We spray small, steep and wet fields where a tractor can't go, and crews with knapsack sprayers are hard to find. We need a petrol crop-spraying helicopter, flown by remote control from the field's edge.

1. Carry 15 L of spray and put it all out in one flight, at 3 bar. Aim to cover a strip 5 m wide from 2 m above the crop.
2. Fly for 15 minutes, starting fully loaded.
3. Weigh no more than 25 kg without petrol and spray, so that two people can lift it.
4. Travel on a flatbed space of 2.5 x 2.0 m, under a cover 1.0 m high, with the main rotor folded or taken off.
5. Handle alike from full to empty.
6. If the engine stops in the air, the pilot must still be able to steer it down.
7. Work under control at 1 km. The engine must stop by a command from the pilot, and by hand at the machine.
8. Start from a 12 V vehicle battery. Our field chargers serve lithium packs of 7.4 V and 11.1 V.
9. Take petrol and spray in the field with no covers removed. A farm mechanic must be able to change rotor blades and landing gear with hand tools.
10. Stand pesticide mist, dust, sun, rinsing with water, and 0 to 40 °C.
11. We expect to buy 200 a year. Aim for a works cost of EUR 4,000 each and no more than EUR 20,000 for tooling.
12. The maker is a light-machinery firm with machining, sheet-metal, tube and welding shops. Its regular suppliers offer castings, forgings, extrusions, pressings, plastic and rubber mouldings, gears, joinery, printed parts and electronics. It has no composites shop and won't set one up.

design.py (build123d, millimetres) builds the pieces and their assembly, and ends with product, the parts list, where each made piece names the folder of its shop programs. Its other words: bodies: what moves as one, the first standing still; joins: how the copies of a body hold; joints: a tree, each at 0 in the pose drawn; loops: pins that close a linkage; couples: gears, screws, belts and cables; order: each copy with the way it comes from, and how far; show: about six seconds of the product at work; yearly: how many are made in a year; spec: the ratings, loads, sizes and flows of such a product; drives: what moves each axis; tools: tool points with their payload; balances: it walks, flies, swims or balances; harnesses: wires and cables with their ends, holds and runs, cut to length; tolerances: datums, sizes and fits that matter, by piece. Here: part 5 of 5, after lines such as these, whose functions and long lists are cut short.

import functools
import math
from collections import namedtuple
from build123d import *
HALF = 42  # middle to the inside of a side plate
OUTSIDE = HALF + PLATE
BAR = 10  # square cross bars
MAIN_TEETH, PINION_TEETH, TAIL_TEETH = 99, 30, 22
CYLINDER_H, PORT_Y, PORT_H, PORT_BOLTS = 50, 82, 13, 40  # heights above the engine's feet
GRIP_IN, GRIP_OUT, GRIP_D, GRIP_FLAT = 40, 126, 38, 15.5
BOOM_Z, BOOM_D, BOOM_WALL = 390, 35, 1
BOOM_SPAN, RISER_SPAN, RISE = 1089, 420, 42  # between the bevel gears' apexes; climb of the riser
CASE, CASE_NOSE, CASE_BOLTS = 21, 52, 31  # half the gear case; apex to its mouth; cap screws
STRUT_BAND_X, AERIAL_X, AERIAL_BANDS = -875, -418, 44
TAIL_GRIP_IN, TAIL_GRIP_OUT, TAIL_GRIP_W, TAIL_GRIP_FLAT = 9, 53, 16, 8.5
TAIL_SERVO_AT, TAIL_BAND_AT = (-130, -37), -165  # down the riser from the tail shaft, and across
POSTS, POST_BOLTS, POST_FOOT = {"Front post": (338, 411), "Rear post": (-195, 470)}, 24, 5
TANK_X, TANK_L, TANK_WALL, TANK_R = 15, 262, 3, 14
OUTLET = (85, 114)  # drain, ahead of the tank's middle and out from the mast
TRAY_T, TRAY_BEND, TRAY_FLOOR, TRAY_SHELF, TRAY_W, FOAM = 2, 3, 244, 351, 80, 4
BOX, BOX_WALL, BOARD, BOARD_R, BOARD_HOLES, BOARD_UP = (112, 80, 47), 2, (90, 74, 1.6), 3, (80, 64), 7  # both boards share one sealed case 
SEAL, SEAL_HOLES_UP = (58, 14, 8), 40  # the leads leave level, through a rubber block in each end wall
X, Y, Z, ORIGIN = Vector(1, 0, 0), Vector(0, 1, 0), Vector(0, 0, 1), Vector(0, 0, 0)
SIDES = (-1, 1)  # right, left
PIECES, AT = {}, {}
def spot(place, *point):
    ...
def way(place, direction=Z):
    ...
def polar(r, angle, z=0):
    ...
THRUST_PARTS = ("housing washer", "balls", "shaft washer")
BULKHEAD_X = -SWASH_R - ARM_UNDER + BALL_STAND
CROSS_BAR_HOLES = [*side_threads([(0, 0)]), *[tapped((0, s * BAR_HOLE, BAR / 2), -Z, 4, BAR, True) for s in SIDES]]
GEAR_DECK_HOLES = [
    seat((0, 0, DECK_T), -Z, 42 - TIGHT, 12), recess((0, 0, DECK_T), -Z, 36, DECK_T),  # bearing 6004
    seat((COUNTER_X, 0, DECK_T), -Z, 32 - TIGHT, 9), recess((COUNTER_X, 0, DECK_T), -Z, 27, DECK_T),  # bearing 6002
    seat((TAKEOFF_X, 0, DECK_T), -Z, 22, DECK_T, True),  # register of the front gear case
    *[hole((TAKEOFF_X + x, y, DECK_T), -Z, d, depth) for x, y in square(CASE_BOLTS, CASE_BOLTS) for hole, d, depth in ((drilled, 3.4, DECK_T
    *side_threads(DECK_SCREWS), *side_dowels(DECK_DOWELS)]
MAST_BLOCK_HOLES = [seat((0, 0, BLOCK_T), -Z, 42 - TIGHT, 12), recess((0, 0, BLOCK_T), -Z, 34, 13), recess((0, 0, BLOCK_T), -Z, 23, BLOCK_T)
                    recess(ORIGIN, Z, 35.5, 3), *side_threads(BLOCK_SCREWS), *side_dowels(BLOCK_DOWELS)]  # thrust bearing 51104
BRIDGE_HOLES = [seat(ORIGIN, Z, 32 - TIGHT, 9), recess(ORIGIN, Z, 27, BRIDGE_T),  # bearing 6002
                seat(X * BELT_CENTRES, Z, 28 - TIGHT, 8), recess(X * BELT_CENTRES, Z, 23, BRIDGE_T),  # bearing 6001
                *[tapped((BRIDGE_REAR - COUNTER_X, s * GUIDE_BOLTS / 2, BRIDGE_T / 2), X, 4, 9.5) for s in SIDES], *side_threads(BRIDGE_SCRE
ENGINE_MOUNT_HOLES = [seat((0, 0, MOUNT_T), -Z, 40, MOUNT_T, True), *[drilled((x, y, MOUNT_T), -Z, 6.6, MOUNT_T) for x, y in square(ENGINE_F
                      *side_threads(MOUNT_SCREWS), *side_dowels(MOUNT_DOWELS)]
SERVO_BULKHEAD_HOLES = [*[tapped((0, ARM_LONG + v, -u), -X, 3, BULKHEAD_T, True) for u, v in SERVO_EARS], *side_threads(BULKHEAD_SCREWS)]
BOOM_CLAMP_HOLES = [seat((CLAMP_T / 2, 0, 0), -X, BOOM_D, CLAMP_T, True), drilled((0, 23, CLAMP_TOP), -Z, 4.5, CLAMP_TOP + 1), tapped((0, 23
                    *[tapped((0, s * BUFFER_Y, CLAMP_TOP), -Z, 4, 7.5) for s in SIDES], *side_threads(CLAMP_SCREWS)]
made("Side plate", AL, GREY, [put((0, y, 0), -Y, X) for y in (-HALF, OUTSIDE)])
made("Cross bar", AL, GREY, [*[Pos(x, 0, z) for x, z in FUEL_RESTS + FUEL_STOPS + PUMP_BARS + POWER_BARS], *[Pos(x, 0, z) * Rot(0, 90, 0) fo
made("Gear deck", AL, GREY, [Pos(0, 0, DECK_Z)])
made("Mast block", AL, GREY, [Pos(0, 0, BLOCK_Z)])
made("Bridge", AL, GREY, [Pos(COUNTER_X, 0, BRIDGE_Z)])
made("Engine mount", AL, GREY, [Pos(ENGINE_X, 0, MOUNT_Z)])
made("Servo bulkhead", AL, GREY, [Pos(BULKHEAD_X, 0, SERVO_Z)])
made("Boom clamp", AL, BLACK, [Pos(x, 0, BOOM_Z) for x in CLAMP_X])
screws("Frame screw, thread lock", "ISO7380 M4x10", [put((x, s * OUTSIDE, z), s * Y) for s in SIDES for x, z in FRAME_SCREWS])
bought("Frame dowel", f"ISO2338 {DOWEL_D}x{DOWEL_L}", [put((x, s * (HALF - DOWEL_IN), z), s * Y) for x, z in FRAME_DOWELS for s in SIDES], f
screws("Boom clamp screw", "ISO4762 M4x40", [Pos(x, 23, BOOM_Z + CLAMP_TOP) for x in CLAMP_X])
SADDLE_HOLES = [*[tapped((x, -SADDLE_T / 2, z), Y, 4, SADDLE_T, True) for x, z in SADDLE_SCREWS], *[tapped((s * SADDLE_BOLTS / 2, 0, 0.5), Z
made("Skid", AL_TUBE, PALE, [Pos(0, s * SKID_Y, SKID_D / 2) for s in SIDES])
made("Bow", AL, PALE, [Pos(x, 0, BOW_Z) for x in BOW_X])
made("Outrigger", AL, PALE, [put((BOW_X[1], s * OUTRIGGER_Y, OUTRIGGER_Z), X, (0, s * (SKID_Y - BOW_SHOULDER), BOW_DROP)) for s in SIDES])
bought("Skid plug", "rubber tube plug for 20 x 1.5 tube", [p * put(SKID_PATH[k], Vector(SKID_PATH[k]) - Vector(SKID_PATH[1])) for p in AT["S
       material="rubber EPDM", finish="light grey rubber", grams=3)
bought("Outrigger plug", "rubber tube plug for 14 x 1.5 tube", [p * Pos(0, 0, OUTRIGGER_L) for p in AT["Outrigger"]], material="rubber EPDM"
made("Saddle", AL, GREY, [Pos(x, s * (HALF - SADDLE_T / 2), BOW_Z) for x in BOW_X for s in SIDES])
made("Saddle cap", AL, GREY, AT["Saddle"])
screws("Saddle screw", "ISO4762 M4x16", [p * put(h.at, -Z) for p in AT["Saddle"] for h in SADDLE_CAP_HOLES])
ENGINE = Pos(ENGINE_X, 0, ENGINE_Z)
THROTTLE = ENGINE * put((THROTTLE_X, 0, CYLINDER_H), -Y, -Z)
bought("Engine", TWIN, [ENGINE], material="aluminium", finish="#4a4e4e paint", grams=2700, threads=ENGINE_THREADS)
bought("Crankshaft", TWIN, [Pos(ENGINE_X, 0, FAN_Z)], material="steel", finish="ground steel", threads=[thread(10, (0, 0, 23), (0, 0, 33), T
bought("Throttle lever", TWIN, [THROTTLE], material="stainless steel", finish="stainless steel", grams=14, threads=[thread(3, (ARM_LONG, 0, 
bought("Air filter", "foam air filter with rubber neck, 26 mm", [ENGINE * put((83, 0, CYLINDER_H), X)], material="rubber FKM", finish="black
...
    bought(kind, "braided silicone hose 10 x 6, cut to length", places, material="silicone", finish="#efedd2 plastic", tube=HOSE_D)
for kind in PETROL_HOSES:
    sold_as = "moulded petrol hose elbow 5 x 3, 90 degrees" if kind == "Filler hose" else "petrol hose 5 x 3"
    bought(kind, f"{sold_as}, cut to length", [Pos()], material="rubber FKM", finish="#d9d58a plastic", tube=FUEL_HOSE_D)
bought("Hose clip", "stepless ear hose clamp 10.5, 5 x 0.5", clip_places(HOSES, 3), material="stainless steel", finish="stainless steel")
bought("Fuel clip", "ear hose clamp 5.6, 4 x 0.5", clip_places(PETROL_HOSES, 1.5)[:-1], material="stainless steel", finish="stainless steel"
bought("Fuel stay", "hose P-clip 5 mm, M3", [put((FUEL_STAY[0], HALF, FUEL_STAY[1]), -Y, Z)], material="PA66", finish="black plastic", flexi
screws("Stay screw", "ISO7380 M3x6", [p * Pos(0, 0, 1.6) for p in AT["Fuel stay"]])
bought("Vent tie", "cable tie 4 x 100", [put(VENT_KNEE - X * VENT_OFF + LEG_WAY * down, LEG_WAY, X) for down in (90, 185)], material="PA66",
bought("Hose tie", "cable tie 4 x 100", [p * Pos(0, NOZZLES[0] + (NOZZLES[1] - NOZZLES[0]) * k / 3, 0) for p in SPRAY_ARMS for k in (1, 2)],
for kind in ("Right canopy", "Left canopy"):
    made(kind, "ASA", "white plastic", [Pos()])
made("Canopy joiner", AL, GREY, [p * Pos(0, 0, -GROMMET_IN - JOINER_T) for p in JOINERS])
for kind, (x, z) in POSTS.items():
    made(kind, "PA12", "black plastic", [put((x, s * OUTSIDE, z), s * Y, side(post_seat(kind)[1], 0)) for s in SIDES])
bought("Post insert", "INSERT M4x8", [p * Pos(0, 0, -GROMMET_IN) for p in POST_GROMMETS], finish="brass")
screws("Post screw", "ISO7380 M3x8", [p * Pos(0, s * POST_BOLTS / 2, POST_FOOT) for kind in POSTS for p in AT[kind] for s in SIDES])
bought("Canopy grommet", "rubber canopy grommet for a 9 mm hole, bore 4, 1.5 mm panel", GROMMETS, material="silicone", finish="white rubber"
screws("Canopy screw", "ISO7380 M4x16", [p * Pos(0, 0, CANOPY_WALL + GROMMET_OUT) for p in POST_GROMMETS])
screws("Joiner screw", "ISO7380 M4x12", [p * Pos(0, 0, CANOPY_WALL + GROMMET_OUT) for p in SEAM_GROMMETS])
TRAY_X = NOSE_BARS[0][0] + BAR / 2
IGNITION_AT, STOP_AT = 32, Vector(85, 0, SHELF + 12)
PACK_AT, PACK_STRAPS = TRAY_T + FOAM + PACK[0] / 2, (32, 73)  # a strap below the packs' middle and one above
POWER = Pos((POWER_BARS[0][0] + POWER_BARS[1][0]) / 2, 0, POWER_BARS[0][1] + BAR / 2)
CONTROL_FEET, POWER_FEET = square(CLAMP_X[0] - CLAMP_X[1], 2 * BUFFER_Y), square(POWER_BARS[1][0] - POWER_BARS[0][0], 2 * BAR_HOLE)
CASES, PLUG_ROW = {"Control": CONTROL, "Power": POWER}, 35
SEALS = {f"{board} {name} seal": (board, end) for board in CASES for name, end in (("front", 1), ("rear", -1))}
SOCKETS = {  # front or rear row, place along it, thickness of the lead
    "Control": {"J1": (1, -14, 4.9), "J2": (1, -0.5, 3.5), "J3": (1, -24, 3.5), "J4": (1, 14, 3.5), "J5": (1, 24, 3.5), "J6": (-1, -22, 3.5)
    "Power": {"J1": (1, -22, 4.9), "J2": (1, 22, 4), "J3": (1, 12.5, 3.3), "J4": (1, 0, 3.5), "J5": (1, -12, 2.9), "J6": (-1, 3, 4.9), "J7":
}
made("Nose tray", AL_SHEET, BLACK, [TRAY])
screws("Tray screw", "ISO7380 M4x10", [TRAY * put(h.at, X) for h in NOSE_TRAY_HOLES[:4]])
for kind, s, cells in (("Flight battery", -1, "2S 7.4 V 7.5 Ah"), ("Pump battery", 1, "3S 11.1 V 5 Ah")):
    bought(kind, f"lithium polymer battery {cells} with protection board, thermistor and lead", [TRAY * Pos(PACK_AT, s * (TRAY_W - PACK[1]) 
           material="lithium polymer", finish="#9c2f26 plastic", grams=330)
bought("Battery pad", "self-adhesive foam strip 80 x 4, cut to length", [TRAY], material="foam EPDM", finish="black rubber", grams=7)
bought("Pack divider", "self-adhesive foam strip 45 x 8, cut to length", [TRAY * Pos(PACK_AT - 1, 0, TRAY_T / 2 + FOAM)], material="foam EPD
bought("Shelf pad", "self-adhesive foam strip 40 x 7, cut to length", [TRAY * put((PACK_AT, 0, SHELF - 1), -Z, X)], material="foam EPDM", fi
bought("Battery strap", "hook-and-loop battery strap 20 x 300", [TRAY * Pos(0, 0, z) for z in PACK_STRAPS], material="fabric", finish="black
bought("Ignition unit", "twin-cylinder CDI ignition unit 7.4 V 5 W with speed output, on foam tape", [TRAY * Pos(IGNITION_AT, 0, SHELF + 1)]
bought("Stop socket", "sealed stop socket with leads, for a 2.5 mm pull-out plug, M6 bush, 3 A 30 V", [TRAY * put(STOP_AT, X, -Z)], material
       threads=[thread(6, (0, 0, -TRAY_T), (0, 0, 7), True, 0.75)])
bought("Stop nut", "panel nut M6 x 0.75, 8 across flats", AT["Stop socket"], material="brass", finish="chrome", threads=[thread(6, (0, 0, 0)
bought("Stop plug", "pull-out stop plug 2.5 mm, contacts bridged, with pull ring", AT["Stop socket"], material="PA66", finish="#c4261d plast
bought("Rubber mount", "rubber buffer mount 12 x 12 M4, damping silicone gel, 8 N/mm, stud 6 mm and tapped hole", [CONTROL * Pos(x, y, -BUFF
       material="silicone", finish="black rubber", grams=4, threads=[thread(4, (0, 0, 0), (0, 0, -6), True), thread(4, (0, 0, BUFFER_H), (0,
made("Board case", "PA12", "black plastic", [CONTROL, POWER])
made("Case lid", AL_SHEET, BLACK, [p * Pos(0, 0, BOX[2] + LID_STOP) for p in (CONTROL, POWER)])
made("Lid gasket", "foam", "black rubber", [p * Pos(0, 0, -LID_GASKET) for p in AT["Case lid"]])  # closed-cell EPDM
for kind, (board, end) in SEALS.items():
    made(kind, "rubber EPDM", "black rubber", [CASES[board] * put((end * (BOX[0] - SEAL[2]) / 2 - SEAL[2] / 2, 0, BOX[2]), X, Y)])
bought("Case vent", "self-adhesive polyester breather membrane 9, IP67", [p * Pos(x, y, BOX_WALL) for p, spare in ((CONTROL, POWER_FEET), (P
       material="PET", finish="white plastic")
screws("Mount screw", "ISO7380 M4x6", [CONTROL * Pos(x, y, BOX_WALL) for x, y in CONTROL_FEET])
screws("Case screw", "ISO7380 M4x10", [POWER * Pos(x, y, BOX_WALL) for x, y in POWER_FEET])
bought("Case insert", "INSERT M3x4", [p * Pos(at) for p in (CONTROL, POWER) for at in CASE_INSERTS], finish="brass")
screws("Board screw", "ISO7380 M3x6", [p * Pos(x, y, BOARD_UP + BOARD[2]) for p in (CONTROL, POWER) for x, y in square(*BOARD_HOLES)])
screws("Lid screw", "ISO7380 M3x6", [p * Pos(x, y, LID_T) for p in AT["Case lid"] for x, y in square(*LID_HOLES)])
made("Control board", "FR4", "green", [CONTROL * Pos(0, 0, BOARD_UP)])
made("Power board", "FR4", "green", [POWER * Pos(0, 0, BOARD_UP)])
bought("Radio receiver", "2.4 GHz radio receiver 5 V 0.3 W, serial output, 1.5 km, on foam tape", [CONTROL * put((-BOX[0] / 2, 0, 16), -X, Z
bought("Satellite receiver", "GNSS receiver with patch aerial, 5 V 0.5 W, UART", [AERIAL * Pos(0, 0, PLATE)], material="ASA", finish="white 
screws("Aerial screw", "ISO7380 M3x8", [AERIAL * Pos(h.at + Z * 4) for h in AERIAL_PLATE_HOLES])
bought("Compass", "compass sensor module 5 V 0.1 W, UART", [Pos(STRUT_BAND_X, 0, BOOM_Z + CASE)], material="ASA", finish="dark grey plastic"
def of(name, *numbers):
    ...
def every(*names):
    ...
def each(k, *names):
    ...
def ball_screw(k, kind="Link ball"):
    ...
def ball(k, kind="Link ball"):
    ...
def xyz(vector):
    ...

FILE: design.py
def joint(name, kind, on, place, along=Z, span=None, **more):
    """A joint that moves the body of its own name."""
    return {"name": name, "type": kind, "on": on, "moves": name, "at": xyz(place.position), "axis": xyz(way(place, along)), **({"range": span} if span else {}), **more}


PAIR = (1, 2)
ROD_NAMES = ["right rod", "left rod", "rear rod", "tail rod", "throttle rod", "pitch rod 1", "pitch rod 2"]
ROD_COPIES = every(*ROD_KINDS)
ROD_ENDS = [*[(servo, "standing ring") for servo in SERVO_NAMES[:3]], ("tail servo", "bell crank"), ("throttle servo", "throttle"), ("swashplate", "blade 1"), ("swashplate", "blade 2")]
BODIES = {
    "frame": ["Side plate-1"],
    "main rotor": every("Mast", "Gear hub", "Main gear", "Gear screw", "Mast bolt", "Mast nut", "Mast bearing inner", "Mast thrust shaft washer", "Mast collar", "Collar screw", "Rotor hub", "Spindle",
                        "Damper", "Damper collar", "Grip bearing inner", "Grip thrust shaft washer", "Spindle washer", "Spindle screw") + of("Pivot screw", 1, 2),
    "countershaft": every("Countershaft", "Large pulley", "Freewheel", "Freewheel spacer", "Countershaft bearing inner"),
    "clutch bell": every("Clutch bell", "Clutch liner", "Small pulley", "Pulley pin", "Pilot bearing outer", "Bell bearing inner"),
    "crankshaft": every("Crankshaft", "Fan", "Crank nut", "Clutch shoe", "Shoe screw", "Pilot spacer", "Pilot bearing inner"),
    "idler": of("Idler roller"),
    "takeoff": every("Takeoff shaft", "Tail pinion") + each(1, "Mitre gear", "Gear spacer") + of("Gear pin", 1, 7) + of("Case bearing inner", 1, 2),
    "boom shaft": ["Boom shaft-1", "Wide mitre gear-1", "Elbow gear-1", *of("Gear pin", 3, 5), *of("Shaft bearing inner", 1, 2, 5, 6)],
    "riser shaft": ["Riser shaft-1", "Wide mitre gear-2", "Elbow gear-2", *of("Gear pin", 4, 6), *of("Shaft bearing inner", 3, 4)],
    "tail rotor": every("Tail shaft", "Tail hub", "Hub set screw", "Tail grip bearing inner", "Tail thrust shaft washer", "Tail washer", "Tail grip screw")
    + ["Mitre gear-2", "Gear pin-2", "Gear spacer-2", *of("Case bearing inner", 3, 4)],
    "swash ball": of("Swash ball"),
    "swashplate": every("Swash race", "Turning ring", "Swash bearing inner", "Snap ring") + ball(11) + ball(13) + ball(1, "Pivot ball") + ball(2, "Pivot ball"),
    "standing ring": every("Standing ring", "Swash bearing outer", "Guide pin", "Keeper washer", "Keeper screw") + ball(2) + ball(4) + ball(6),
    "guide roller": of("Guide roller"),
    "tail slider": every("Pitch sleeve", "Pitch yoke", "Slider bearing inner") + of("Pivot screw", 5, 6),
    "pitch ring": every("Pitch ring", "Slider bearing outer") + ball(1, "Ring ball"),
    "bell crank": of("Bell crank") + ball(8),
    "throttle": of("Throttle lever") + ball(10),
    **{name: each(k, "Servo output", "Servo arm", "Arm screw") + ball(2 * k - 1) for k, name in enumerate(SERVO_NAMES, 1)},
    **{name: [ROD_COPIES[k - 1], *of("Link socket", 2 * k - 1, 2 * k)] for k, name in enumerate(ROD_NAMES, 1)},
    **{f"blade {k}": each(k, "Main grip", "Grip spacer", "Grip thrust housing washer", "Grip thrust balls", "Pitch horn", "Main blade", "Blade weight", "Trim weight", "Blade filler", "Root bush",
                          "Blade bolt", "Blade washer", "Blade nut")
       + of("Root doubler", 2 * k - 1, 2 * k) + of("Grip bearing outer", 2 * k - 1, 2 * k) + of("Horn screw")[4 * k - 4:4 * k] + ball(10 + 2 * k) for k in PAIR},
    **{f"tail blade {k}": each(k, "Tail grip", "Tail thrust housing washer", "Tail thrust balls", "Tail blade", "Tail bush", "Tail blade bolt", "Tail blade washer", "Tail blade nut")
       + of("Tail grip bearing outer", 2 * k - 1, 2 * k) + ball(k + 2, "Pivot ball") for k in PAIR},
    **{f"driver arm {k}": of("Driver arm", k) + of("Pivot screw", k + 2) for k in PAIR},
    **{f"driver link {k}": of("Pivot link", k) for k in PAIR},
    **{f"tail link {k}": of("Pivot link", k + 2) for k in PAIR},
    **{f"tank valve {k}": of("Outlet valve", k) for k in PAIR},
}
SERVO_THROWS = (24, 24, 24, 40, 37.5)
JOINTS = [
    joint("main rotor", "hinge", "frame", HEAD),
    *[joint(name, "hinge", "frame", place, span=[-throw, throw]) for name, place, throw in zip(SERVO_NAMES, SERVOS, SERVO_THROWS)],
    *[joint(name, "hinge", "frame", place) for name, place in (("countershaft", AT["Countershaft"][0]), ("clutch bell", AT["Clutch bell"][0]), ("crankshaft", AT["Crankshaft"][0]),
                                                               ("idler", IDLER_FOOT), ("takeoff", FRONT), ("boom shaft", TUBE_ENDS[0]), ("riser shaft", TUBE_ENDS[2]), ("tail rotor", TAIL))],
    joint("swash ball", "slide", "main rotor", SWASH, span=[-10, 10]),
    joint("swashplate", "ball", "swash ball", SWASH, span=[-12, 12]),
    joint("standing ring", "hinge", "swashplate", AT["Standing ring"][0]),
    joint("guide roller", "slide", "standing ring", AT["Guide roller"][0], span=[-4, 4]),
    joint("tail slider", "slide", "tail rotor", SLIDER, span=[-6.2, 6.2]),
    joint("pitch ring", "hinge", "tail slider", SLIDER),
    joint("bell crank", "hinge", "frame", CRANK, span=[-13, 13]),
    joint("throttle", "hinge", "frame", THROTTLE, span=[-40, 40]),
    # Rods and links go where their loops lead them, within the 20 degrees that a ball link tilts; their ranges are wider
    *[joint(name, "ball", ends[0], balls[0], span=[-45, 45]) for name, ends, balls in zip(ROD_NAMES, ROD_ENDS, RODS)],
    *[j for k in PAIR for j in (
        joint(f"blade {k}", "hinge", "main rotor", GRIPS[k - 1] * outward(GRIP_IN), span=[-15, 15]),
        joint(f"tail blade {k}", "hinge", "tail rotor", TAIL_GRIPS[k - 1] * outward(TAIL_GRIP_IN), span=[-24, 24]),
        joint(f"driver arm {k}", "hinge", "main rotor", AT["Pivot screw"][k - 1], span=[-40, 40]),
        joint(f"driver link {k}", "hinge", f"driver arm {k}", AT["Pivot screw"][k + 1], span=[-60, 60]),
        joint(f"tail link {k}", "hinge", "tail slider", AT["Pivot screw"][k + 3], span=[-10, 10]),
        joint(f"tank valve {k}", "hinge", "frame", AT["Outlet valve"][k - 1], span=[0, 90], holds_by=each(k, "Tank outlet", "Outlet valve")))],
]
LOOPS = [
    *[{"type": "ball", "between": [name, ends[1]], "at": xyz(balls[1].position)} for name, ends, balls in zip(ROD_NAMES, ROD_ENDS, RODS)],
    *[{"type": "ball", "between": [f"driver link {k}", "swashplate"], "at": xyz(PIVOT_LINKS[k - 1].position)} for k in PAIR],
    *[{"type": "ball", "between": [f"tail link {k}", f"tail blade {k}"], "at": xyz(PIVOT_LINKS[k + 1].position)} for k in PAIR],
    {"type": "slot", "between": ["frame", "guide roller"], "at": xyz(AT["Guide roller"][0].position), "axis": xyz(X), "along": xyz(Z)},
    {"type": "slot", "between": ["bell crank", "pitch ring"], "at": xyz(RING_BALL.position), "axis": xyz(way(CRANK, X)), "along": xyz(way(CRANK))},
]
COUPLES = [
    {"follows": "countershaft", "drive": "main rotor", "ratio": -MAIN_TEETH / PINION_TEETH, "between": ["Countershaft-1", "Main gear-1"]},
    {"follows": "clutch bell", "drive": "countershaft", "between": ["Small pulley-1", "Large pulley-1"], "belt": "Belt-1"},
    {"follows": "idler", "drive": "countershaft", "between": ["Idler roller-1", "Large pulley-1"], "belt": "Belt-1", "crossed": True},
    {"follows": "crankshaft", "drive": "clutch bell", "ratio": 1, "between": ["Clutch shoe-1", "Clutch liner-1"], "friction": True},
    {"follows": "takeoff", "drive": "main rotor", "ratio": -MAIN_TEETH / TAIL_TEETH, "between": ["Tail pinion-1", "Main gear-1"]},
    {"follows": "boom shaft", "drive": "takeoff", "ratio": -1, "between": ["Wide mitre gear-1", "Mitre gear-1"]},
    {"follows": "riser shaft", "drive": "boom shaft", "ratio": 1, "between": of("Elbow gear", 2, 1)},
    {"follows": "tail rotor", "drive": "riser shaft", "ratio": 1, "between": ["Mitre gear-2", "Wide mitre gear-2"]},
]

# ---------------------------------------------------------------- how it holds together


def joined(how, firsts, seconds):
    """Joins each of the first copies to its partner; a shorter list of partners is shared out evenly."""
    return [[first, seconds[k * len(seconds) // len(firsts)], how] for k, first in enumerate(firsts)]


BEARING_SEATS = {  # shafts, housings
    "Mast bearing": (of("Mast"), every("Gear deck", "Mast block")), "Countershaft bearing": (of("Countershaft"), every("Gear deck", "Bridge")),
    "Pilot bearing": (of("Crankshaft"), of("Clutch bell")), "Bell bearing": (of("Clutch bell"), of("Bridge")), "Grip bearing": (of("Spindle"), of("Main grip")),
    "Swash bearing": (of("Turning ring"), of("Standing ring")), "Case bearing": (every("Takeoff shaft", "Tail shaft"), [c for k in PAIR for c in each(k, "Gear case", "Case cap")]),
    "Shaft bearing": (every("Boom shaft", "Riser shaft", "Boom shaft"), every("Bearing sleeve", "Bearing carrier")),
    "Tail grip bearing": (of("Tail hub"), of("Tail grip")), "Slider bearing": (of("Pitch sleeve"), of("Pitch ring")),
}
DOWELLED = ("Gear deck", "Mast block", "Bridge", "Engine mount")  # lined up on mandrels, and reamed with the side plates
HOSE_ENDS = {"Tank hose": ("Tank outlet", "Strainer"), "Suction hose": ("Strainer", "Pump"), "Pressure hose": ("Pump", "Hose tee"), "Feed hose": ("Hose tee", "Inner nozzle"),
             "Bar hose": ("Inner nozzle", "Outer nozzle"), "Fuel hose": ("Fuel bung", "Engine"), "Filler hose": ("Fuel port",)}
JOINS = [
    *[j for name, seats in BEARING_SEATS.items() for part, partners in zip(("inner", "outer"), seats) for j in joined("press", of(f"{name} {part}"), partners)],
    *[j for hose, ends in HOSE_ENDS.items() for end in ends for j in joined("press", of(hose), of(end))],
    *[[bow, skid, "weld"] for bow in of("Bow") for skid in of("Skid")],

    *[j for how, pairs in {
        "weld": [("Outrigger", ["Bow-2"]), ("Exhaust flange", of("Header")), ("Header", of("Exhaust pipe")), ("Pipe cap", of("Exhaust pipe")), ("Silencer cap", of("Exhaust pipe")),
                 *[(name, of("Silencer shell")) for name in ("Silencer cap", "Silencer baffle", "Silencer cone")], ("Stinger", of("Silencer cone"))],
        "press": [("Frame dowel", every(*DOWELLED)),
                  ("Skid plug", of("Skid")), ("Outrigger plug", of("Outrigger")), ("Bar plug", of("Spray bar")), ("Freewheel", of("Large pulley")), ("Freewheel", of("Countershaft")), ("Pulley pin", of("Small pulley")),
                  ("Gear pin", every("Mitre gear", "Wide mitre gear", "Elbow gear", "Tail pinion")), ("Swash race", of("Turning ring")), ("Pitch yoke", of("Pitch sleeve")),
                  ("Air filter", of("Engine")), ("Outlet bush", of("Chemical tank")), ("Tank outlet", of("Outlet bush")), ("Fuel port", of("Side plate", 1)),
                  ("Silencer sleeve", of("Silencer shell")), ("Drain plug", of("Chemical tank")), ("Fuel bung", of("Fuel tank")), ("Fuel sleeve", of("Fuel tank")),
                  ("Fuel nipple", of("Fuel tank")), ("Filler hose", of("Fuel nipple", 1)), ("Vent hose", of("Fuel nipple", 2)),
                  ("Post insert", every(*POSTS)), ("Case insert", of("Board case")), ("Stop plug", of("Stop socket"))],
        "glue": [("Clutch liner", of("Clutch bell")), ("Root bush", of("Main blade")), ("Tail bush", of("Tail blade")), ("Strut end", of("Strut")), ("Tank pad", of("Side plate")), ("Ignition unit", of("Nose tray")),
                 ("Radio receiver", ["Board case-1"]), ("Bearing carrier", of("Boom")), ("Battery pad", of("Nose tray")), ("Shelf pad", of("Nose tray")), ("Pack divider", of("Battery pad")),
                 ("Lid gasket", of("Case lid")), ("Case vent", of("Board case")), *[(name, of("Board case", 1 + k // 2)) for k, name in enumerate(SEALS)],
                 *[(name, of("Main blade")) for name in ("Root doubler", "Blade weight", "Trim weight", "Blade filler")],
                 *[(f"{name} thrust housing washer", of(housing)) for name, housing in (("Mast", "Mast block"), ("Grip", "Main grip"), ("Tail", "Tail grip"))]],
        "clamp": [("Mast collar", of("Mast")), ("Boom clamp", of("Boom")), ("Boom band", every("Boom", "Boom", "Riser", "Boom")), ("Spray clamp", of("Outrigger")),
                  *[(name, of("Spray bar")) for name in ("Spray clamp", "Inner nozzle", "Outer nozzle")], ("Hose clip", every(*HOSES)), ("Fuel clip", every(*PETROL_HOSES)),
                  ("Fuel stay", of("Fuel hose"))],
        "snap": [("Snap ring", of("Turning ring"))],
        "tie": [*[("Battery strap", of(name)) for name in ("Nose tray", "Flight battery", "Pump battery")], *[("Hose tie", of(name)) for name in ("Spray bar", "Bar hose")],
                *[("Vent tie", of(name, 1)) for name in ("Bow", "Vent hose")]],
    }.items() for name, partners in pairs for j in joined(how, of(name), partners)],
]

# ---------------------------------------------------------------- how it goes together


def place_of(copy):
    name, number = copy.rsplit("-", 1)
    return AT[name][int(number) - 1]


def first(*copies):
    return [{"put": list(copies)}]


def bring(copies, source, travel=40):
    """One step; source is the way the copies come from."""
    return [{"put": copies, "from": xyz(source), "travel": travel}]


def fit(copies, source=Z, travel=25):
    """Steps that bring each copy from a direction of its own frame; those that come the same way share a step."""
    ways = {}
    for copy in copies:
        ways.setdefault(tuple(xyz(way(place_of(copy), source))), []).append(copy)
    return [step for along, alike in ways.items() for step in bring(alike, along, travel)]


def rings(name, k, source=Z, travel=25, parts=("inner", "outer")):
    copies = [f"{name} {part}-{k}" for part in parts]
    return bring(copies, way(place_of(copies[0]), source), travel)


def through_throat(name, k, washer, grip, out):
    """A thrust bearing and then its washer go in from the side of a grip, and back into their pocket."""
    path = [xyz(way(grip, X) * out), xyz(way(grip, -Y) * 40)]
    return [{"put": [f"{name} {part}-{k}" for part in THRUST_PARTS], "path": path}, {"put": of(washer, k), "path": [xyz(way(grip, X) * out / 2), path[1]]}]


def unit(name, source, travel, *steps):
    """A sub-assembly that is built aside and then brought in."""
    return [{"group": name, "steps": [step for part in steps for step in part]}, *bring([f"@{name}"], source, travel)]


def laid(copies, how="threaded"):
    return [{"put": copies, "in_place": how}]


def frame_screws(s, *blocks):
    """The dowels, and then the screws, of one side plate that go into the named blocks."""
    holes = [spot(place, h.at) for name in blocks for place in AT[name] for h in FRAME_BLOCKS[name] if h.along.Y]
    return [step for kind in ("Frame dowel", "Frame screw, thread lock")
            for step in fit([copy for copy in of(kind) if place_of(copy).position.Y * s > 0 and any((side(place_of(copy).position - h, 0)).length < 0.1 for h in holes)])]


def link_rod(k):
    ends = [each(n, "Link socket", "Link ball") for n in (2 * k - 1, 2 * k)]
    return first(ROD_COPIES[k - 1]) + [step for end in ends for step in bring(end, way(place_of(end[0]), -X), 15)]


def servo(k, arm_from=Z):
    return (fit(each(k, "Servo case", "Servo output"), travel=35) + fit(of("Servo screw")[4 * k - 4:4 * k])
            + unit(ROD_NAMES[k - 1], way(SERVOS[k - 1]), 20, link_rod(k), fit(of("Servo arm", k), arm_from), fit(ball_screw(2 * k - 1))) + fit(of("Arm screw", k)))


def pinned(gear, pin, source=-Z, travel=25):
    return fit([gear], source, travel) + fit(of("Gear pin", pin))


def gear_case(k, shaft, gear):
    up = way(AT["Gear case"][k - 1])
    return (first(f"Gear case-{k}") + rings("Case bearing", 2 * k - 1, travel=50)
            + unit(shaft.lower(), up, 110, first(f"{shaft}-1"), pinned(f"Mitre gear-{gear}", gear, Z, 60), fit(of("Gear spacer", k), -Z, 100))
            + unit(f"case cap {k}", up, 55, first(f"Case cap-{k}"), rings("Case bearing", 2 * k, -Z)))


def shaft_bearing(holder, k, travel):
    return unit(f"shaft bearing {k}", way(place_of(holder), -Z), travel, first(holder), rings("Shaft bearing", k, -Z))


def board_case(k, board, fixings):
    return (unit(f"board case {k}", Z, 100, first(f"Board case-{k}"), fit(of("Case insert")[8 * k - 8:8 * k], travel=50), fit(of("Case vent")[4 * k - 4:4 * k], travel=50))
            + fit(of(fixings), travel=60) + fit(of(board), travel=50) + fit(of("Board screw")[4 * k - 4:4 * k], travel=50))


def tail_blade(k):
    out = way(TAIL_GRIPS[k - 1], X)
    return (unit(f"tail grip {k}", out, 25, first(f"Tail grip-{k}"), rings("Tail grip bearing", 2 * k - 1, -Z), rings("Tail grip bearing", 2 * k, -Z))
            + through_throat("Tail thrust", k, "Tail washer", TAIL_GRIPS[k - 1], 6.25) + bring(of("Tail grip screw", k), out)
            + unit(f"tail blade {k}", out, 40, first(f"Tail blade-{k}"), fit(of("Tail bush", k)))
            + fit(of("Tail blade bolt", k)) + fit(of("Tail blade washer", k)) + fit(of("Tail blade nut", k)))


def main_blade(k):
    out = way(GRIPS[k - 1], X)
    return (bring(of("Damper collar", k), out, 55)
            + unit(f"main grip {k}", out, 70, first(f"Main grip-{k}"), rings("Grip bearing", 2 * k - 1, -Z, 30), fit(of("Grip spacer", k), -Z), rings("Grip bearing", 2 * k, -Z),
                   fit(of("Pitch horn", k), -Z), fit(of("Horn screw")[4 * k - 4:4 * k]))
            + through_throat("Grip thrust", k, "Spindle washer", GRIPS[k - 1], 12) + bring(of("Spindle screw", k), out, 75) + fit(ball_screw(10 + 2 * k)))


FRAME_BLOCKS = {"Cross bar": CROSS_BAR_HOLES, "Boom clamp": BOOM_CLAMP_HOLES, "Gear deck": GEAR_DECK_HOLES, "Mast block": MAST_BLOCK_HOLES, "Engine mount": ENGINE_MOUNT_HOLES,
                "Bridge": BRIDGE_HOLES, "Servo bulkhead": SERVO_BULKHEAD_HOLES, "Saddle": SADDLE_HOLES}
ORDER = [
    # Drive train, on the left side plate
    first("Side plate-2"), bring(every("Cross bar", "Boom clamp"), -Y), frame_screws(1, "Cross bar", "Boom clamp"),
    unit("gear deck", -Y, 100, first("Gear deck-1"), rings("Mast bearing", 1), rings("Countershaft bearing", 1),
         unit("front gear case", -Z, 50, gear_case(1, "Takeoff shaft", 1)), fit(of("Deck screw")), pinned("Tail pinion-1", 7, Z, 30), fit(of("Countershaft")),
         unit("mast", Z, 130, first("Gear hub-1"), fit(of("Mast"), travel=55), fit(of("Mast bolt", 1), travel=45), fit(of("Mast nut", 1)), fit(of("Main gear"), -Z, 50),
              fit(of("Gear screw"), travel=40)),
         fit(of("Mast collar"), travel=175), fit(of("Collar screw")), rings("Mast thrust", 1, -Z, 165, THRUST_PARTS), unit("mast block", Z, 155, first("Mast block-1"), rings("Mast bearing", 2)),
         unit("large pulley", Z, 45, first("Large pulley-1"), fit(of("Freewheel", 2), -Z, 30), fit(of("Freewheel", 1), -Z)), fit(of("Freewheel spacer"))),
    frame_screws(1, "Gear deck", "Mast block"),

    unit("engine", -Y, 110, first(*every("Engine", "Crankshaft", "Throttle lever")), fit(of("Air filter")), fit(of("Engine mount"), -Z), fit(of("Engine screw")),
         fit(of("Cylinder baffle"), travel=60), fit(of("Baffle screw")), fit(of("Shroud floor"), travel=70), fit(of("Floor screw")), fit(of("Fan"), travel=65), fit(of("Crank nut")),
         fit(of("Clutch shoe")), fit(of("Shoe screw")), fit(of("Fan shroud"), travel=70), fit(of("Shroud screw")), fit(of("Shroud nut")), fit(of("Pilot spacer"), -Z),
         unit("clutch bell", Z, 30, first("Clutch bell-1"), rings("Pilot bearing", 1, -Z), fit(of("Clutch liner"), -Z), fit(of("Small pulley"), travel=55), fit(of("Pulley pin"), travel=35))),
    frame_screws(1, "Engine mount"), laid(of("Belt"), "wound"),
    unit("bridge", Z, 60, first("Bridge-1"), rings("Countershaft bearing", 2, -Z), rings("Bell bearing", 1, -Z), bring(of("Swash guide"), -X), fit(of("Guide screw")),
         fit(every("Idler axle", "Idler roller"), -Z), fit(of("Idler bolt"), travel=60), fit(of("Idler washer")), fit(of("Idler nut"))),
    frame_screws(1, "Bridge"),
    unit("servo bulkhead", Z, 90, first("Servo bulkhead-1"), servo(3)), frame_screws(1, "Servo bulkhead"),
    unit("fuel tank", -Y, 90, first("Fuel tank-1"), laid(of("Fuel sleeve"), "wound"), laid(of("Fuel bung")), fit(of("Fuel nipple"))),  # the pickup is threaded in, the bung then pressed
    laid(of("Fuel hose")), laid(of("Fuel clip", 1, 2)), laid(of("Fuel stay"), "opened"), fit(of("Stay screw")),
    bring(of("Side plate", 1), -Y, 110), bring(of("Saddle"), -Z), frame_screws(1, "Saddle"), frame_screws(-1, *FRAME_BLOCKS), fit(every("Fuel port", "Vent grommet")),
    # Landing gear and exhaust
    bring(of("Heat shield"), -Z), fit(of("Shield screw")),
    unit("landing gear", -Z, 70, first(*of("Bow")), *[bring(of("Skid", k), side(LEG_WAY, s)) for k, s in zip(PAIR, SIDES)],
         fit(of("Outrigger")), fit(of("Skid plug"))),
    bring(of("Saddle cap"), -Z), fit(of("Saddle screw")), laid(every("Filler hose", "Vent hose")), laid(of("Fuel clip", 3, 4, 5)), laid(of("Vent tie"), "tied"),
    unit("exhaust", -Z, 150, first("Exhaust pipe-1"), fit(of("Pipe cap")), fit(of("Header"), Y), fit(of("Exhaust flange")), bring(of("Silencer cap"), -X, 65), bring(of("Silencer shell"), -X, 65),
         bring(of("Silencer baffle"), -X), bring(of("Silencer cone"), -X), bring(of("Stinger"), -X), bring(of("Silencer sleeve"), -X, 380), bring(of("Silencer hanger"), -X, 380)),
    bring(of("Exhaust gasket"), X, 60), fit(of("Flange screw")), fit(of("Hanger screw")),
    # Tail
    unit("tail", -X, 120, first("Boom-1"), shaft_bearing("Bearing carrier-2", 6, 730), shaft_bearing("Bearing carrier-1", 5, 370), shaft_bearing("Bearing sleeve-1", 1, 30),
         shaft_bearing("Bearing sleeve-2", 2, 30), bring(of("Boom shaft"), X, BOOM_SPAN), pinned("Wide mitre gear-1", 3), pinned("Elbow gear-1", 5), bring(of("Boom band", 1, 2, 4), X, 800),
         bring(of("Elbow"), -X, 50), fit(of("Tube screw", 3, 4)),
         unit("riser", RISER, 50, first("Riser-1"), shaft_bearing("Bearing sleeve-3", 3, 30), shaft_bearing("Bearing sleeve-4", 4, 30), bring(of("Riser shaft"), RISER, RISER_SPAN),
              pinned("Elbow gear-2", 6), pinned("Wide mitre gear-2", 4), bring(of("Boom band", 3), RISER, 170)),
         fit(of("Tube screw", 5, 6)),
         unit("tail gear case", RISER, 50, gear_case(2, "Tail shaft", 2), fit(of("Cap screw")),
              unit("tail slider", -Y, 60, first("Pitch sleeve-1"), unit("pitch ring", -Y, 25, first("Pitch ring-1"), rings("Slider bearing", 1, -Z), *[fit([c]) for c in ball(1, "Ring ball")]),
                   bring(of("Pitch yoke"), -Y)),
              unit("tail head", -Y, 25, first("Tail hub-1"), tail_blade(1), tail_blade(2)), fit(of("Hub set screw")),
              *[fit(each(k, "Pivot link", "Pivot ball"), Y) + fit(ball_screw(k, "Pivot ball")) + fit(of("Pivot screw", k + 2)) for k in (3, 4)]),
         fit(of("Tube screw", 7)), *[fit(of(name)) for name in ("Tail servo plate", "Plate screw", "Bell crank washer", "Bell crank", "Bell crank screw", "Bell crank nut")],
         fit(every("Aerial plate", "Compass")), fit(of("Pad screw")), fit(of("Band screw")), fit(of("Band nut", 1, 2, 3)), servo(4, -Z), fit(ball_screw(8)),
         fit(of("Satellite receiver")), fit(of("Aerial screw"), travel=45)),
    fit(of("Tube screw", 1, 2), travel=40), fit(of("Boom clamp screw"), travel=45),
    *[unit(f"strut {k}", s * Y, 30, first(f"Strut-{k}"), bring(of("Strut end", 2 * k - 1), -side(STRUT_WAY, s)), bring(of("Strut end", 2 * k), side(STRUT_WAY, s))) for k, s in zip(PAIR, SIDES)],
    fit(of("Strut screw")), fit(of("Strut bolt"), travel=45), fit(of("Band nut", 4)),
    # Controls
    servo(1), servo(2), servo(5), fit(ball_screw(10)),
    unit("swashplate", Z, 100, first("Turning ring-1"), fit(every("Swash race", "Swash ball")),
         unit("standing ring", -Z, 20, first("Standing ring-1"), rings("Swash bearing", 1), fit(of("Keeper washer")), fit(of("Keeper screw")), fit(of("Guide pin")), fit(of("Guide roller"))),
         fit(of("Snap ring"), -Z, 10)),
    fit(ball_screw(2) + ball_screw(4) + ball_screw(6)),
    unit("rotor hub", Z, 55, first("Rotor hub-1"), fit(of("Damper", 1, 2)), fit(of("Damper", 3, 4))), fit(of("Mast bolt", 2), travel=45), fit(of("Mast nut", 2), travel=10),
    fit(of("Driver arm"), -Z, 15), fit(of("Pivot screw", 1, 2), travel=12),
    *[fit(each(k, "Pivot link", "Pivot ball")) + fit(ball_screw(k, "Pivot ball")) + fit(of("Pivot screw", k + 2)) for k in PAIR],
    *[unit(ROD_NAMES[k - 1], way(RODS[k - 1][0]), 15, link_rod(k)) + fit(ball_screw(2 * k - 1)) for k in (6, 7)],
    # Electrics
    *[unit(f"post {k}", way(place_of(post)), 20, first(post), fit(of("Post insert", k))) for k, post in enumerate(every(*POSTS), 1)], fit(of("Post screw")),
    fit(of("Rubber mount")), board_case(1, "Control board", "Mount screw"), fit(of("Radio receiver")),
    bring(of("Pump"), -Z), fit(of("Pump screw")), bring(of("Nose tray"), X), fit(of("Tray screw")), [{"put": of("Battery pad"), "path": [[2.5, 0, 2], [0, 85, 0]]}],
    fit(of("Stop socket"), -Z), fit(of("Stop nut")), fit(of("Stop plug")), fit(of("Ignition unit")), board_case(2, "Power board", "Case screw"),
    bring(every("Pack divider", "Shelf pad"), Y, 85), bring(of("Flight battery"), -Y, 50), bring(of("Pump battery"), Y, 50), laid(of("Battery strap"), "wound"), bring(every(*SEALS), Z, 20),
    *[unit(f"case lid {k}", Z, 50, first(f"Case lid-{k}"), fit(of("Lid gasket", k), -Z)) for k in PAIR], fit(of("Lid screw")),
    # Spray gear
    bring(of("Strainer bracket"), -Z, 60), fit(of("Bracket screw", 1, 2)), bring(of("Strainer"), -Z), fit(of("Bracket screw", 3, 4)), fit(of("Tank pad")),
    *[unit(f"chemical tank {k}", s * Y, 60, first(f"Chemical tank-{k}"), fit(each(k, "Outlet bush", "Drain plug")), bring(each(k, "Tank outlet", "Outlet valve"), -Z)) for k, s in zip(PAIR, SIDES)],
    fit(of("Tank band"), Y, 145), fit(of("Tank band screw")),
    unit("spray bar", X, 35, first("Spray bar-1"), fit(of("Spray clamp"), Y, 700), fit(of("Inner nozzle"), Y, 630), fit(of("Outer nozzle"), Y, 80), fit(of("Bar plug")), fit(every("Nozzle tip", "Off-centre tip"))),
    fit(of("Spray clamp screw"), travel=30), fit(of("Spray clamp nut")), fit(of("Outrigger plug")),
    # The clips are slid onto their hoses beforehand; their step is the crimping
    laid(every("Suction hose", "Pressure hose", "Bar hose")), bring(of("Hose tee"), -X, 20), laid(every("Tank hose", "Feed hose")), laid(of("Hose clip")), laid(of("Hose tie"), "tied"),
    # Blades and canopy
    fit(of("Spindle"), travel=115), main_blade(1), main_blade(2),
    *[unit(f"main blade {k}", way(GRIPS[k - 1], X), 50, first(f"Main blade-{k}"), *[bring(of(lead, k), way(AT["Main blade"][k - 1], -Z), 15) for lead in ("Blade weight", "Trim weight")],
           laid(of("Blade filler", k), "poured"), fit(of("Root doubler", 2 * k - 1)), fit(of("Root doubler", 2 * k), -Z), fit(of("Root bush", k))) for k in PAIR],
    fit(of("Blade bolt"), travel=50), fit(of("Blade washer")), fit(of("Blade nut")),
    unit("right canopy", -Y, 230, first("Right canopy-1"), fit(of("Canopy grommet")[::2]), fit(of("Canopy joiner"), -Z), fit(of("Joiner screw")[::2])), fit(of("Canopy screw")[::2]),
    unit("left canopy", Y, 230, first("Left canopy-1"), fit(of("Canopy grommet")[1::2])), fit(of("Canopy screw")[1::2]), fit(of("Joiner screw")[1::2]), fit(of("Filler cap")),
]

# ---------------------------------------------------------------- wiring

WIRED = "Battery strap-1"  # the boards are plugged once all the electrics are in


def plug(board, reference, **more):
    return {"board": f"{board} board-1", "ref": reference, **more}


def lead(copy, at, out, **more):
    return {"on": copy, "by": "lead", "at": xyz(at), "out": xyz(out), **more}


def tie(copy, at, along):
    return {"tie": copy, "at": xyz(at), "along": xyz(along)}


def tape(copy, at, along):
    return {"by": "tape", "on": copy, "at": xyz(at), "along": xyz(along)}


def gland(board, reference):
    """Where a socket's lead leaves its case."""
    end, y, _ = SOCKETS[board][reference]
    return {"by": f"{board} {'front' if end > 0 else 'rear'} seal-1", "at": xyz(spot(CASES[board], end * (BOX[0] - SEAL[2]) / 2, y, SEAL_HOLES_UP)), "along": xyz(X)}


def loom(name, start, end, route, wires, cover=None, after=WIRED, cover_to="b"):
    """A harness with two ends; route lists its holds and the points between them. Its cover may stop at a hold."""
    holds, lengths = {}, iter(FREE_LENGTHS[name])
    via = ["a", next(lengths)]
    for stop in route + ([gland(end["board"].split()[0], end["ref"])] if "board" in end else []):
        if isinstance(stop, dict):
            holds[f"h{len(holds) + 1}"] = stop
            via += [f"h{len(holds)}", next(lengths)]
        else:
            via.append(xyz(stop))
    cores = {"cables": [{**wires, "from": "a", "to": "b"}]} if isinstance(wires, dict) else {"wires": [[net, f"a.{k}", f"b.{k}", *rest] for k, (net, *rest) in enumerate(wires, 1)]}
    via.append("b")
    stop = via.index(cover_to)
    runs = [{"via": via[:stop + 1], **({"cover": cover} if cover else {})}, *([via[stop:]] if cover_to != "b" else [])]
    return {"name": name, "after": after, "ends": {"a": start, "b": {**end, "after": WIRED}}, "holds": holds, "runs": runs, **cores}

def servo_loom(k, socket, route, after=WIRED):
    name, place = SERVO_NAMES[k - 1], SERVOS[k - 1]
    net = name.split()[0].upper()
    return loom(name.capitalize(), lead(f"Servo case-{k}", spot(place, SERVO_LEAD), way(place, X)), plug(*socket, keyed="labelled sleeve"), route,
                [(net, "AWG22 silicone orange"), (f"{net}_7V4", "AWG22 silicone red", 1), ("GND", "AWG22 silicone brown", 1)], "twisted", after)


def serial_loom(name, port, start, reference, route):
    return loom(name, start, plug("Control", reference, keyed="labelled sleeve"), route,
                [("+5V", "AWG26 silicone red", 0.1), (f"{port}_TX", "AWG26 silicone yellow"), (f"{port}_RX", "AWG26 silicone green"), ("GND", "AWG26 silicone black", 0.1)], "braid")


def pack_looms(k, name, net, pair_kind, gauge, amps):
    """A pack's own lead, and the feed that it plugs into beside the tray: pulling that plug switches the rail off. The two packs' plugs differ in size; on both, pin 1 is minus."""
    s, pack = SIDES[k - 1], f"{name} battery-1"
    pair = {"on": pack, "by": pair_kind, "at": xyz((TRAY_X + PACK_AT, s * (TRAY_W / 2 + 2.5), 337))}
    wires = [("GND", f"{gauge} silicone black", amps), (net, f"{gauge} silicone red", amps)]
    return [loom(f"{name} pack", lead(pack, (TRAY_X + 42, s * TRAY_W / 2, 298), s * Y), {**pair, "out": xyz(X), "row": xyz(Z)}, [(454, s * 54, 314)], wires),
            loom(f"{name} feed", {**pair, "out": xyz(-X), "row": xyz(Z), "mates": f"{name} pack.b"}, plug("Power", f"J{k}", keyed="reach of the lead"),
                 [(394, s * 52, 355), tape(f"Side plate-{k}", (387, s * (OUTSIDE + 3), 400), Z), (400, s * 50, 432), (416, s * 34, 450)], wires,
                 "braid", cover_to="h1")]  # sleeved where it rounds the side plate's edge


def along_boom(s, *stops):
    """Ties on one side of the boom, and a point outside each band that lies between them."""
    bands = [(x, s * (CASE + 3), BOOM_Z) for x in (STRUT_BAND_X, AERIAL_X - AERIAL_BANDS / 2, AERIAL_X + AERIAL_BANDS / 2) if x > stops[0]]
    return sorted([*bands, *[tie("Boom-1", (x, s * ON_TUBE, BOOM_Z), X) for x in stops]], key=lambda stop: stop["at"][0] if isinstance(stop, dict) else stop[0])


ON_TUBE = BOOM_D / 2 + 2.2
FREE_LENGTHS = {  # from hold to hold
    "Flight pack": [70], "Pump pack": [70], "Flight feed": [80, 95, 24], "Pump feed": [80, 95, 24], "Pump": [62, 92, 100, 26], "Ignition": [95, 32], "Stop": [55, 105, 32],
    "Spark right": [135, 130], "Spark left": [135, 130], "Hall sensor": [89, 118],
    "Right servo": [70, 85, 80, 26], "Left servo": [70, 85, 85, 26], "Rear servo": [50, 26], "Throttle servo": [130, 26], "Satellite": [65, 120, 33], "Radio": [70, 33],
    "Tail servo": [39, 118, 116, 145, 101, 101, 104, 111, 111, 111, 138, 66, 115, 26], "Compass": [100, 101, 101, 106, 118, 86, 115, 33],
}
TRUNK_SIGNALS = [("PUMP", "blue"), ("RUN", "white"), ("RPM", "yellow"), ("VOLTS", "green"), ("GND", "black"), ("THROTTLE", "orange"), ("PUMP_VOLTS", "violet")]
TRUNK_ENDS = {"feed": ("Power", "J6"), "engine": ("Power", "J7"), "supply": ("Control", "J1"), "control": ("Control", "J2")}
HARNESSES = [
    {"name": "Trunk", "after": WIRED,
     "ends": {name: plug(*socket, keyed="row of the socket") for name, socket in TRUNK_ENDS.items()},
     "holds": {"front": {"at": [268, -18, 492], "along": [-0.3, -0.3, 0.9]}, "t1": tie("Side plate-1", (185, -43.5, 535.7), -X), "t2": tie("Side plate-1", (135, -43.5, 535.7), -X),
               "t3": tie("Mast block-1", (0, -36, 506), -X), "t4": tape("Servo bulkhead-1", (BULKHEAD_X - 4, -37, 525.6), -X), "rear": {"at": [-101, -16, 505], "along": [-0.2, 0.3, -0.9]},
               **{f"{name} seal": gland(*socket) for name, socket in TRUNK_ENDS.items()}},
     "runs": [["feed", 24, "feed seal", 55, "front"], ["engine", 33, "engine seal", 55, "front"],
              {"via": ["front", 120, [240, -37, 538], "t1", 51, "t2", 149, [80, -35, 536], [40, -36, 512], "t3", 85, "t4", 44, "rear"], "cover": "braid"},
              ["rear", 47, "supply seal", 24, "supply"], ["rear", 50, "control seal", 33, "control"]],
     "wires": [["GND", "feed.1", "supply.1", "AWG16 silicone black", 4.3], ["+7V4", "feed.2", "supply.2", "AWG16 silicone red", 4.3],
               *[[net, f"engine.{k}", f"control.{k}", f"AWG26 silicone {colour}"] for k, (net, colour) in enumerate(TRUNK_SIGNALS, 1)]]},
    *pack_looms(1, "Flight", "+7V4", "XT60", "AWG16", 6), *pack_looms(2, "Pump", "PUMP_PACK", "XT30", "AWG18", 3.2),
    loom("Pump", lead("Pump-1", spot(PUMP, -34, 20, -22), Y), plug("Power", "J3"),
         [(296, 34, 320), tape("Side plate-2", (320, HALF - 2.2, 348), X + Z), (350, 18, 390), tape("Cross bar-9", spot(POWER, POWER_FEET[-1][0], 12, -BAR - 2.2), X), (410, 13, 412), (414, 13, 446)],
         [("VPUMP", "AWG20 silicone red", 3.2), ("PUMP_LOW", "AWG20 silicone blue", 3.2)], "twisted", "Ignition unit-1"),
    loom("Ignition", lead("Ignition unit-1", (414, 0, TRAY_SHELF + 23), Z), plug("Power", "J4"), [(415, 0, 442)],
         [("IGNITION", "AWG22 silicone red", 0.7), ("GND", "AWG22 silicone black", 0.7), ("TACHO", "AWG22 silicone yellow")], "twisted"),
    loom("Stop", lead("Stop socket-1", (TRAY_X + STOP_AT.X - TRAY_T - 5, 0, TRAY_SHELF + 16), Z), plug("Power", "J5"),
         [(460, -6, 382), tape("Ignition unit-1", (434, -12, TRAY_SHELF + 24.8), -X), (414, -12, 400), (414, -12, 442)],
         [("STOP", "AWG22 silicone blue"), ("RUN_LOW", "AWG22 silicone white")], "twisted"),
    *[loom(f"Spark {name}", lead("Ignition unit-1", (432, s * 35, 363), s * Y), lead("Engine-1", spot(ENGINE, 20, s * 132, CYLINDER_H), X),
           [(412, s * 60, 368), (360, s * 62, 390), tie(f"Front post-{k}", (POSTS["Front post"][0] - 2, s * 88, 399), s * Y), (310, s * 119, 390)],
           {"kind": "ignition cable with plug cap", "d": 5, "amps": 0.1}) for k, s, name in zip(PAIR, SIDES, ("right", "left"))],
    loom("Hall sensor", lead("Engine-1", spot(ENGINE, polar(33, 30, 71)), polar(1, 30)), lead("Ignition unit-1", (425, 24, TRAY_SHELF + 23), Z),
         [(272, 26, 398), tape("Side plate-2", (328, HALF - 1.8, 394), X), (405, 28, 398)], {"kind": "sensor cable", "d": 3, "amps": 0.02}, after="Ignition unit-1"),
    servo_loom(1, ("Control", "J3"), [(33, -24, 484), (26, -26, 503), tie("Mast block-1", (0, -27, 504.3), -X), tape("Servo bulkhead-1", (BULKHEAD_X - 4, -30, 524), -X), (-98, -28, 495)],
               "Arm screw-1"),
    servo_loom(2, ("Control", "J4"), [(33, 26, 484), (26, 32, 503), tie("Mast block-1", (0, 35, 504.3), -X), tape("Servo bulkhead-1", (BULKHEAD_X - 4, 32, 524), -X), (-104, 20, 505)],
               "Arm screw-2"),
    servo_loom(3, ("Control", "J5"), [(-102, 30, 452)]),
    servo_loom(4, ("Control", "J6"), [spot(TAIL, -108, 0, -29), tie("Riser-1", spot(TAIL, -125, 0, -ON_TUBE), -RISER), spot(TAIL, TAIL_BAND_AT, 0, -CASE - 2.5),
                                      *[tie("Riser-1", spot(TAIL, x, 0, -ON_TUBE), -RISER) for x in (-240, -355)], ELBOW_APEX - Y * (CASE + 3),
                                      *along_boom(-1, -1115, -1015, -915, -815, -705, -595, -485, -350, -285), (-258, -24, 420), (-250, -23, 462)]),
    servo_loom(5, ("Power", "J8"), [(328, -30, 384), (294, -31, 396), spot(POWER, -BOX[0] / 2 - 3, -31, 8), (279, -27, 447)]),
    serial_loom("Satellite", "GPS", lead("Satellite receiver-1", (AERIAL_X + 49, 0, 426), X), "J7", [tie("Boom-1", (-310, 0, BOOM_Z + ON_TUBE), X), (-268, -5, 428), (-252, -9, 464)]),
    serial_loom("Compass", "MAG", lead("Compass-1", (STRUT_BAND_X + 15, 0, 421), X), "J8", [(-825, 14, 412), *along_boom(1, -780, -680, -580, -475, -360, -275), (-256, 16, 420), (-250, 6, 462)]),
    serial_loom("Radio", "RADIO", lead("Radio receiver-1", spot(AT["Radio receiver"][0], 0, 20, 6), Y), "J9", [(-243, 37, 455), (-249, 27, 468)]),
]

FLIGHT = [(120, 18, -18, 18, 0, -30), (360, -18, 18, -18, 22, 32), (720, 10, -10, -20, 11, 20), (1080, -18, -18, 0, -38, 24), (1440, -12, 12, 20, 38, 8), (1800, 0, 0, 0, 0, 0)]

product = {
    "name": "Crop spraying helicopter",
    "yearly": 200,
    "pieces": PIECES,
    "bodies": BODIES,
    "joins": JOINS,
    "joints": JOINTS,
    "loops": LOOPS,
    "couples": COUPLES,
    "drives": [{"joint": "main rotor", "by": ["Engine-1", "Crankshaft-1"], "rated": 41, "peak": 42, "speed": 7800},
               *[{"joint": name, "by": each(k, "Servo case", "Servo output"), "rated": 1.1, "peak": 3.2, "speed": 460} for k, name in enumerate(SERVO_NAMES, 1)]],
    "tools": [{"on": tank, "at": [TANK_X, s * OUTLET[1], 350], "payload_kg": 7.5} for tank, s in zip(of("Chemical tank"), SIDES)],
    "balances": True,
    "tolerances": {"together": [["Side plate", block] for block in DOWELLED]},
    "spec": {"grams": 18310, "volts": 7.4, "run_hours": 0.25,
             "loads": [{"joint": "main rotor", "newton_metres": 28}],
             "flows": [{"of": "water", "bar": 3, "in": xyz(spot(AT["Tank outlet"][k - 1], 0, 0, 2)), "out": xyz(spot(AT["Outer nozzle"][k - 1], 0, 0, -42)), "bore": 2,
                        "open": {f"tank valve {k}": 0}, "shut": {f"tank valve {k}": 90}} for k in PAIR]},
    # Supply rails
    #   flight pack, 7.4 V, guarded by its 30 A protection board; 6 A in flight, 16 A for the moment that all servos reverse (looms Flight pack, Flight feed). No fuse is shared, so one
    #       fault takes one load. Through 5 A each: three swash servos and the tail servo, by the trunk and the control board's timers (Trunk, Right servo, Left servo, Rear servo,
    #       Tail servo), and the throttle servo (Throttle servo); through 2 A and a transistor that turns off when the stop plug is drawn (Stop): the ignition unit (Ignition), which fires
    #       both plugs (Spark) and reads the crank (Hall sensor)
    #   5 V and 3.3 V, 0.25 A behind a 1 A fuse on the control board: processor, gyros, barometer, and the satellite receiver, compass and radio on its serial ports (Satellite, Compass, Radio)
    #   pump pack, 11.1 V, 5 A fuse: the pump, pulsed by a transistor on the power board (Pump pack, Pump feed, Pump); the processor reads the volts of both packs
    #   the starter has its own socket, for a 12 V battery on the ground
    "harnesses": HARNESSES,
    "order": [step for steps in ORDER for step in steps],
    "show": [{"move": {"main rotor": -turn, **dict(zip(SERVO_NAMES, servos))}, "seconds": 1, "steady": True} for turn, *servos in FLIGHT],
}
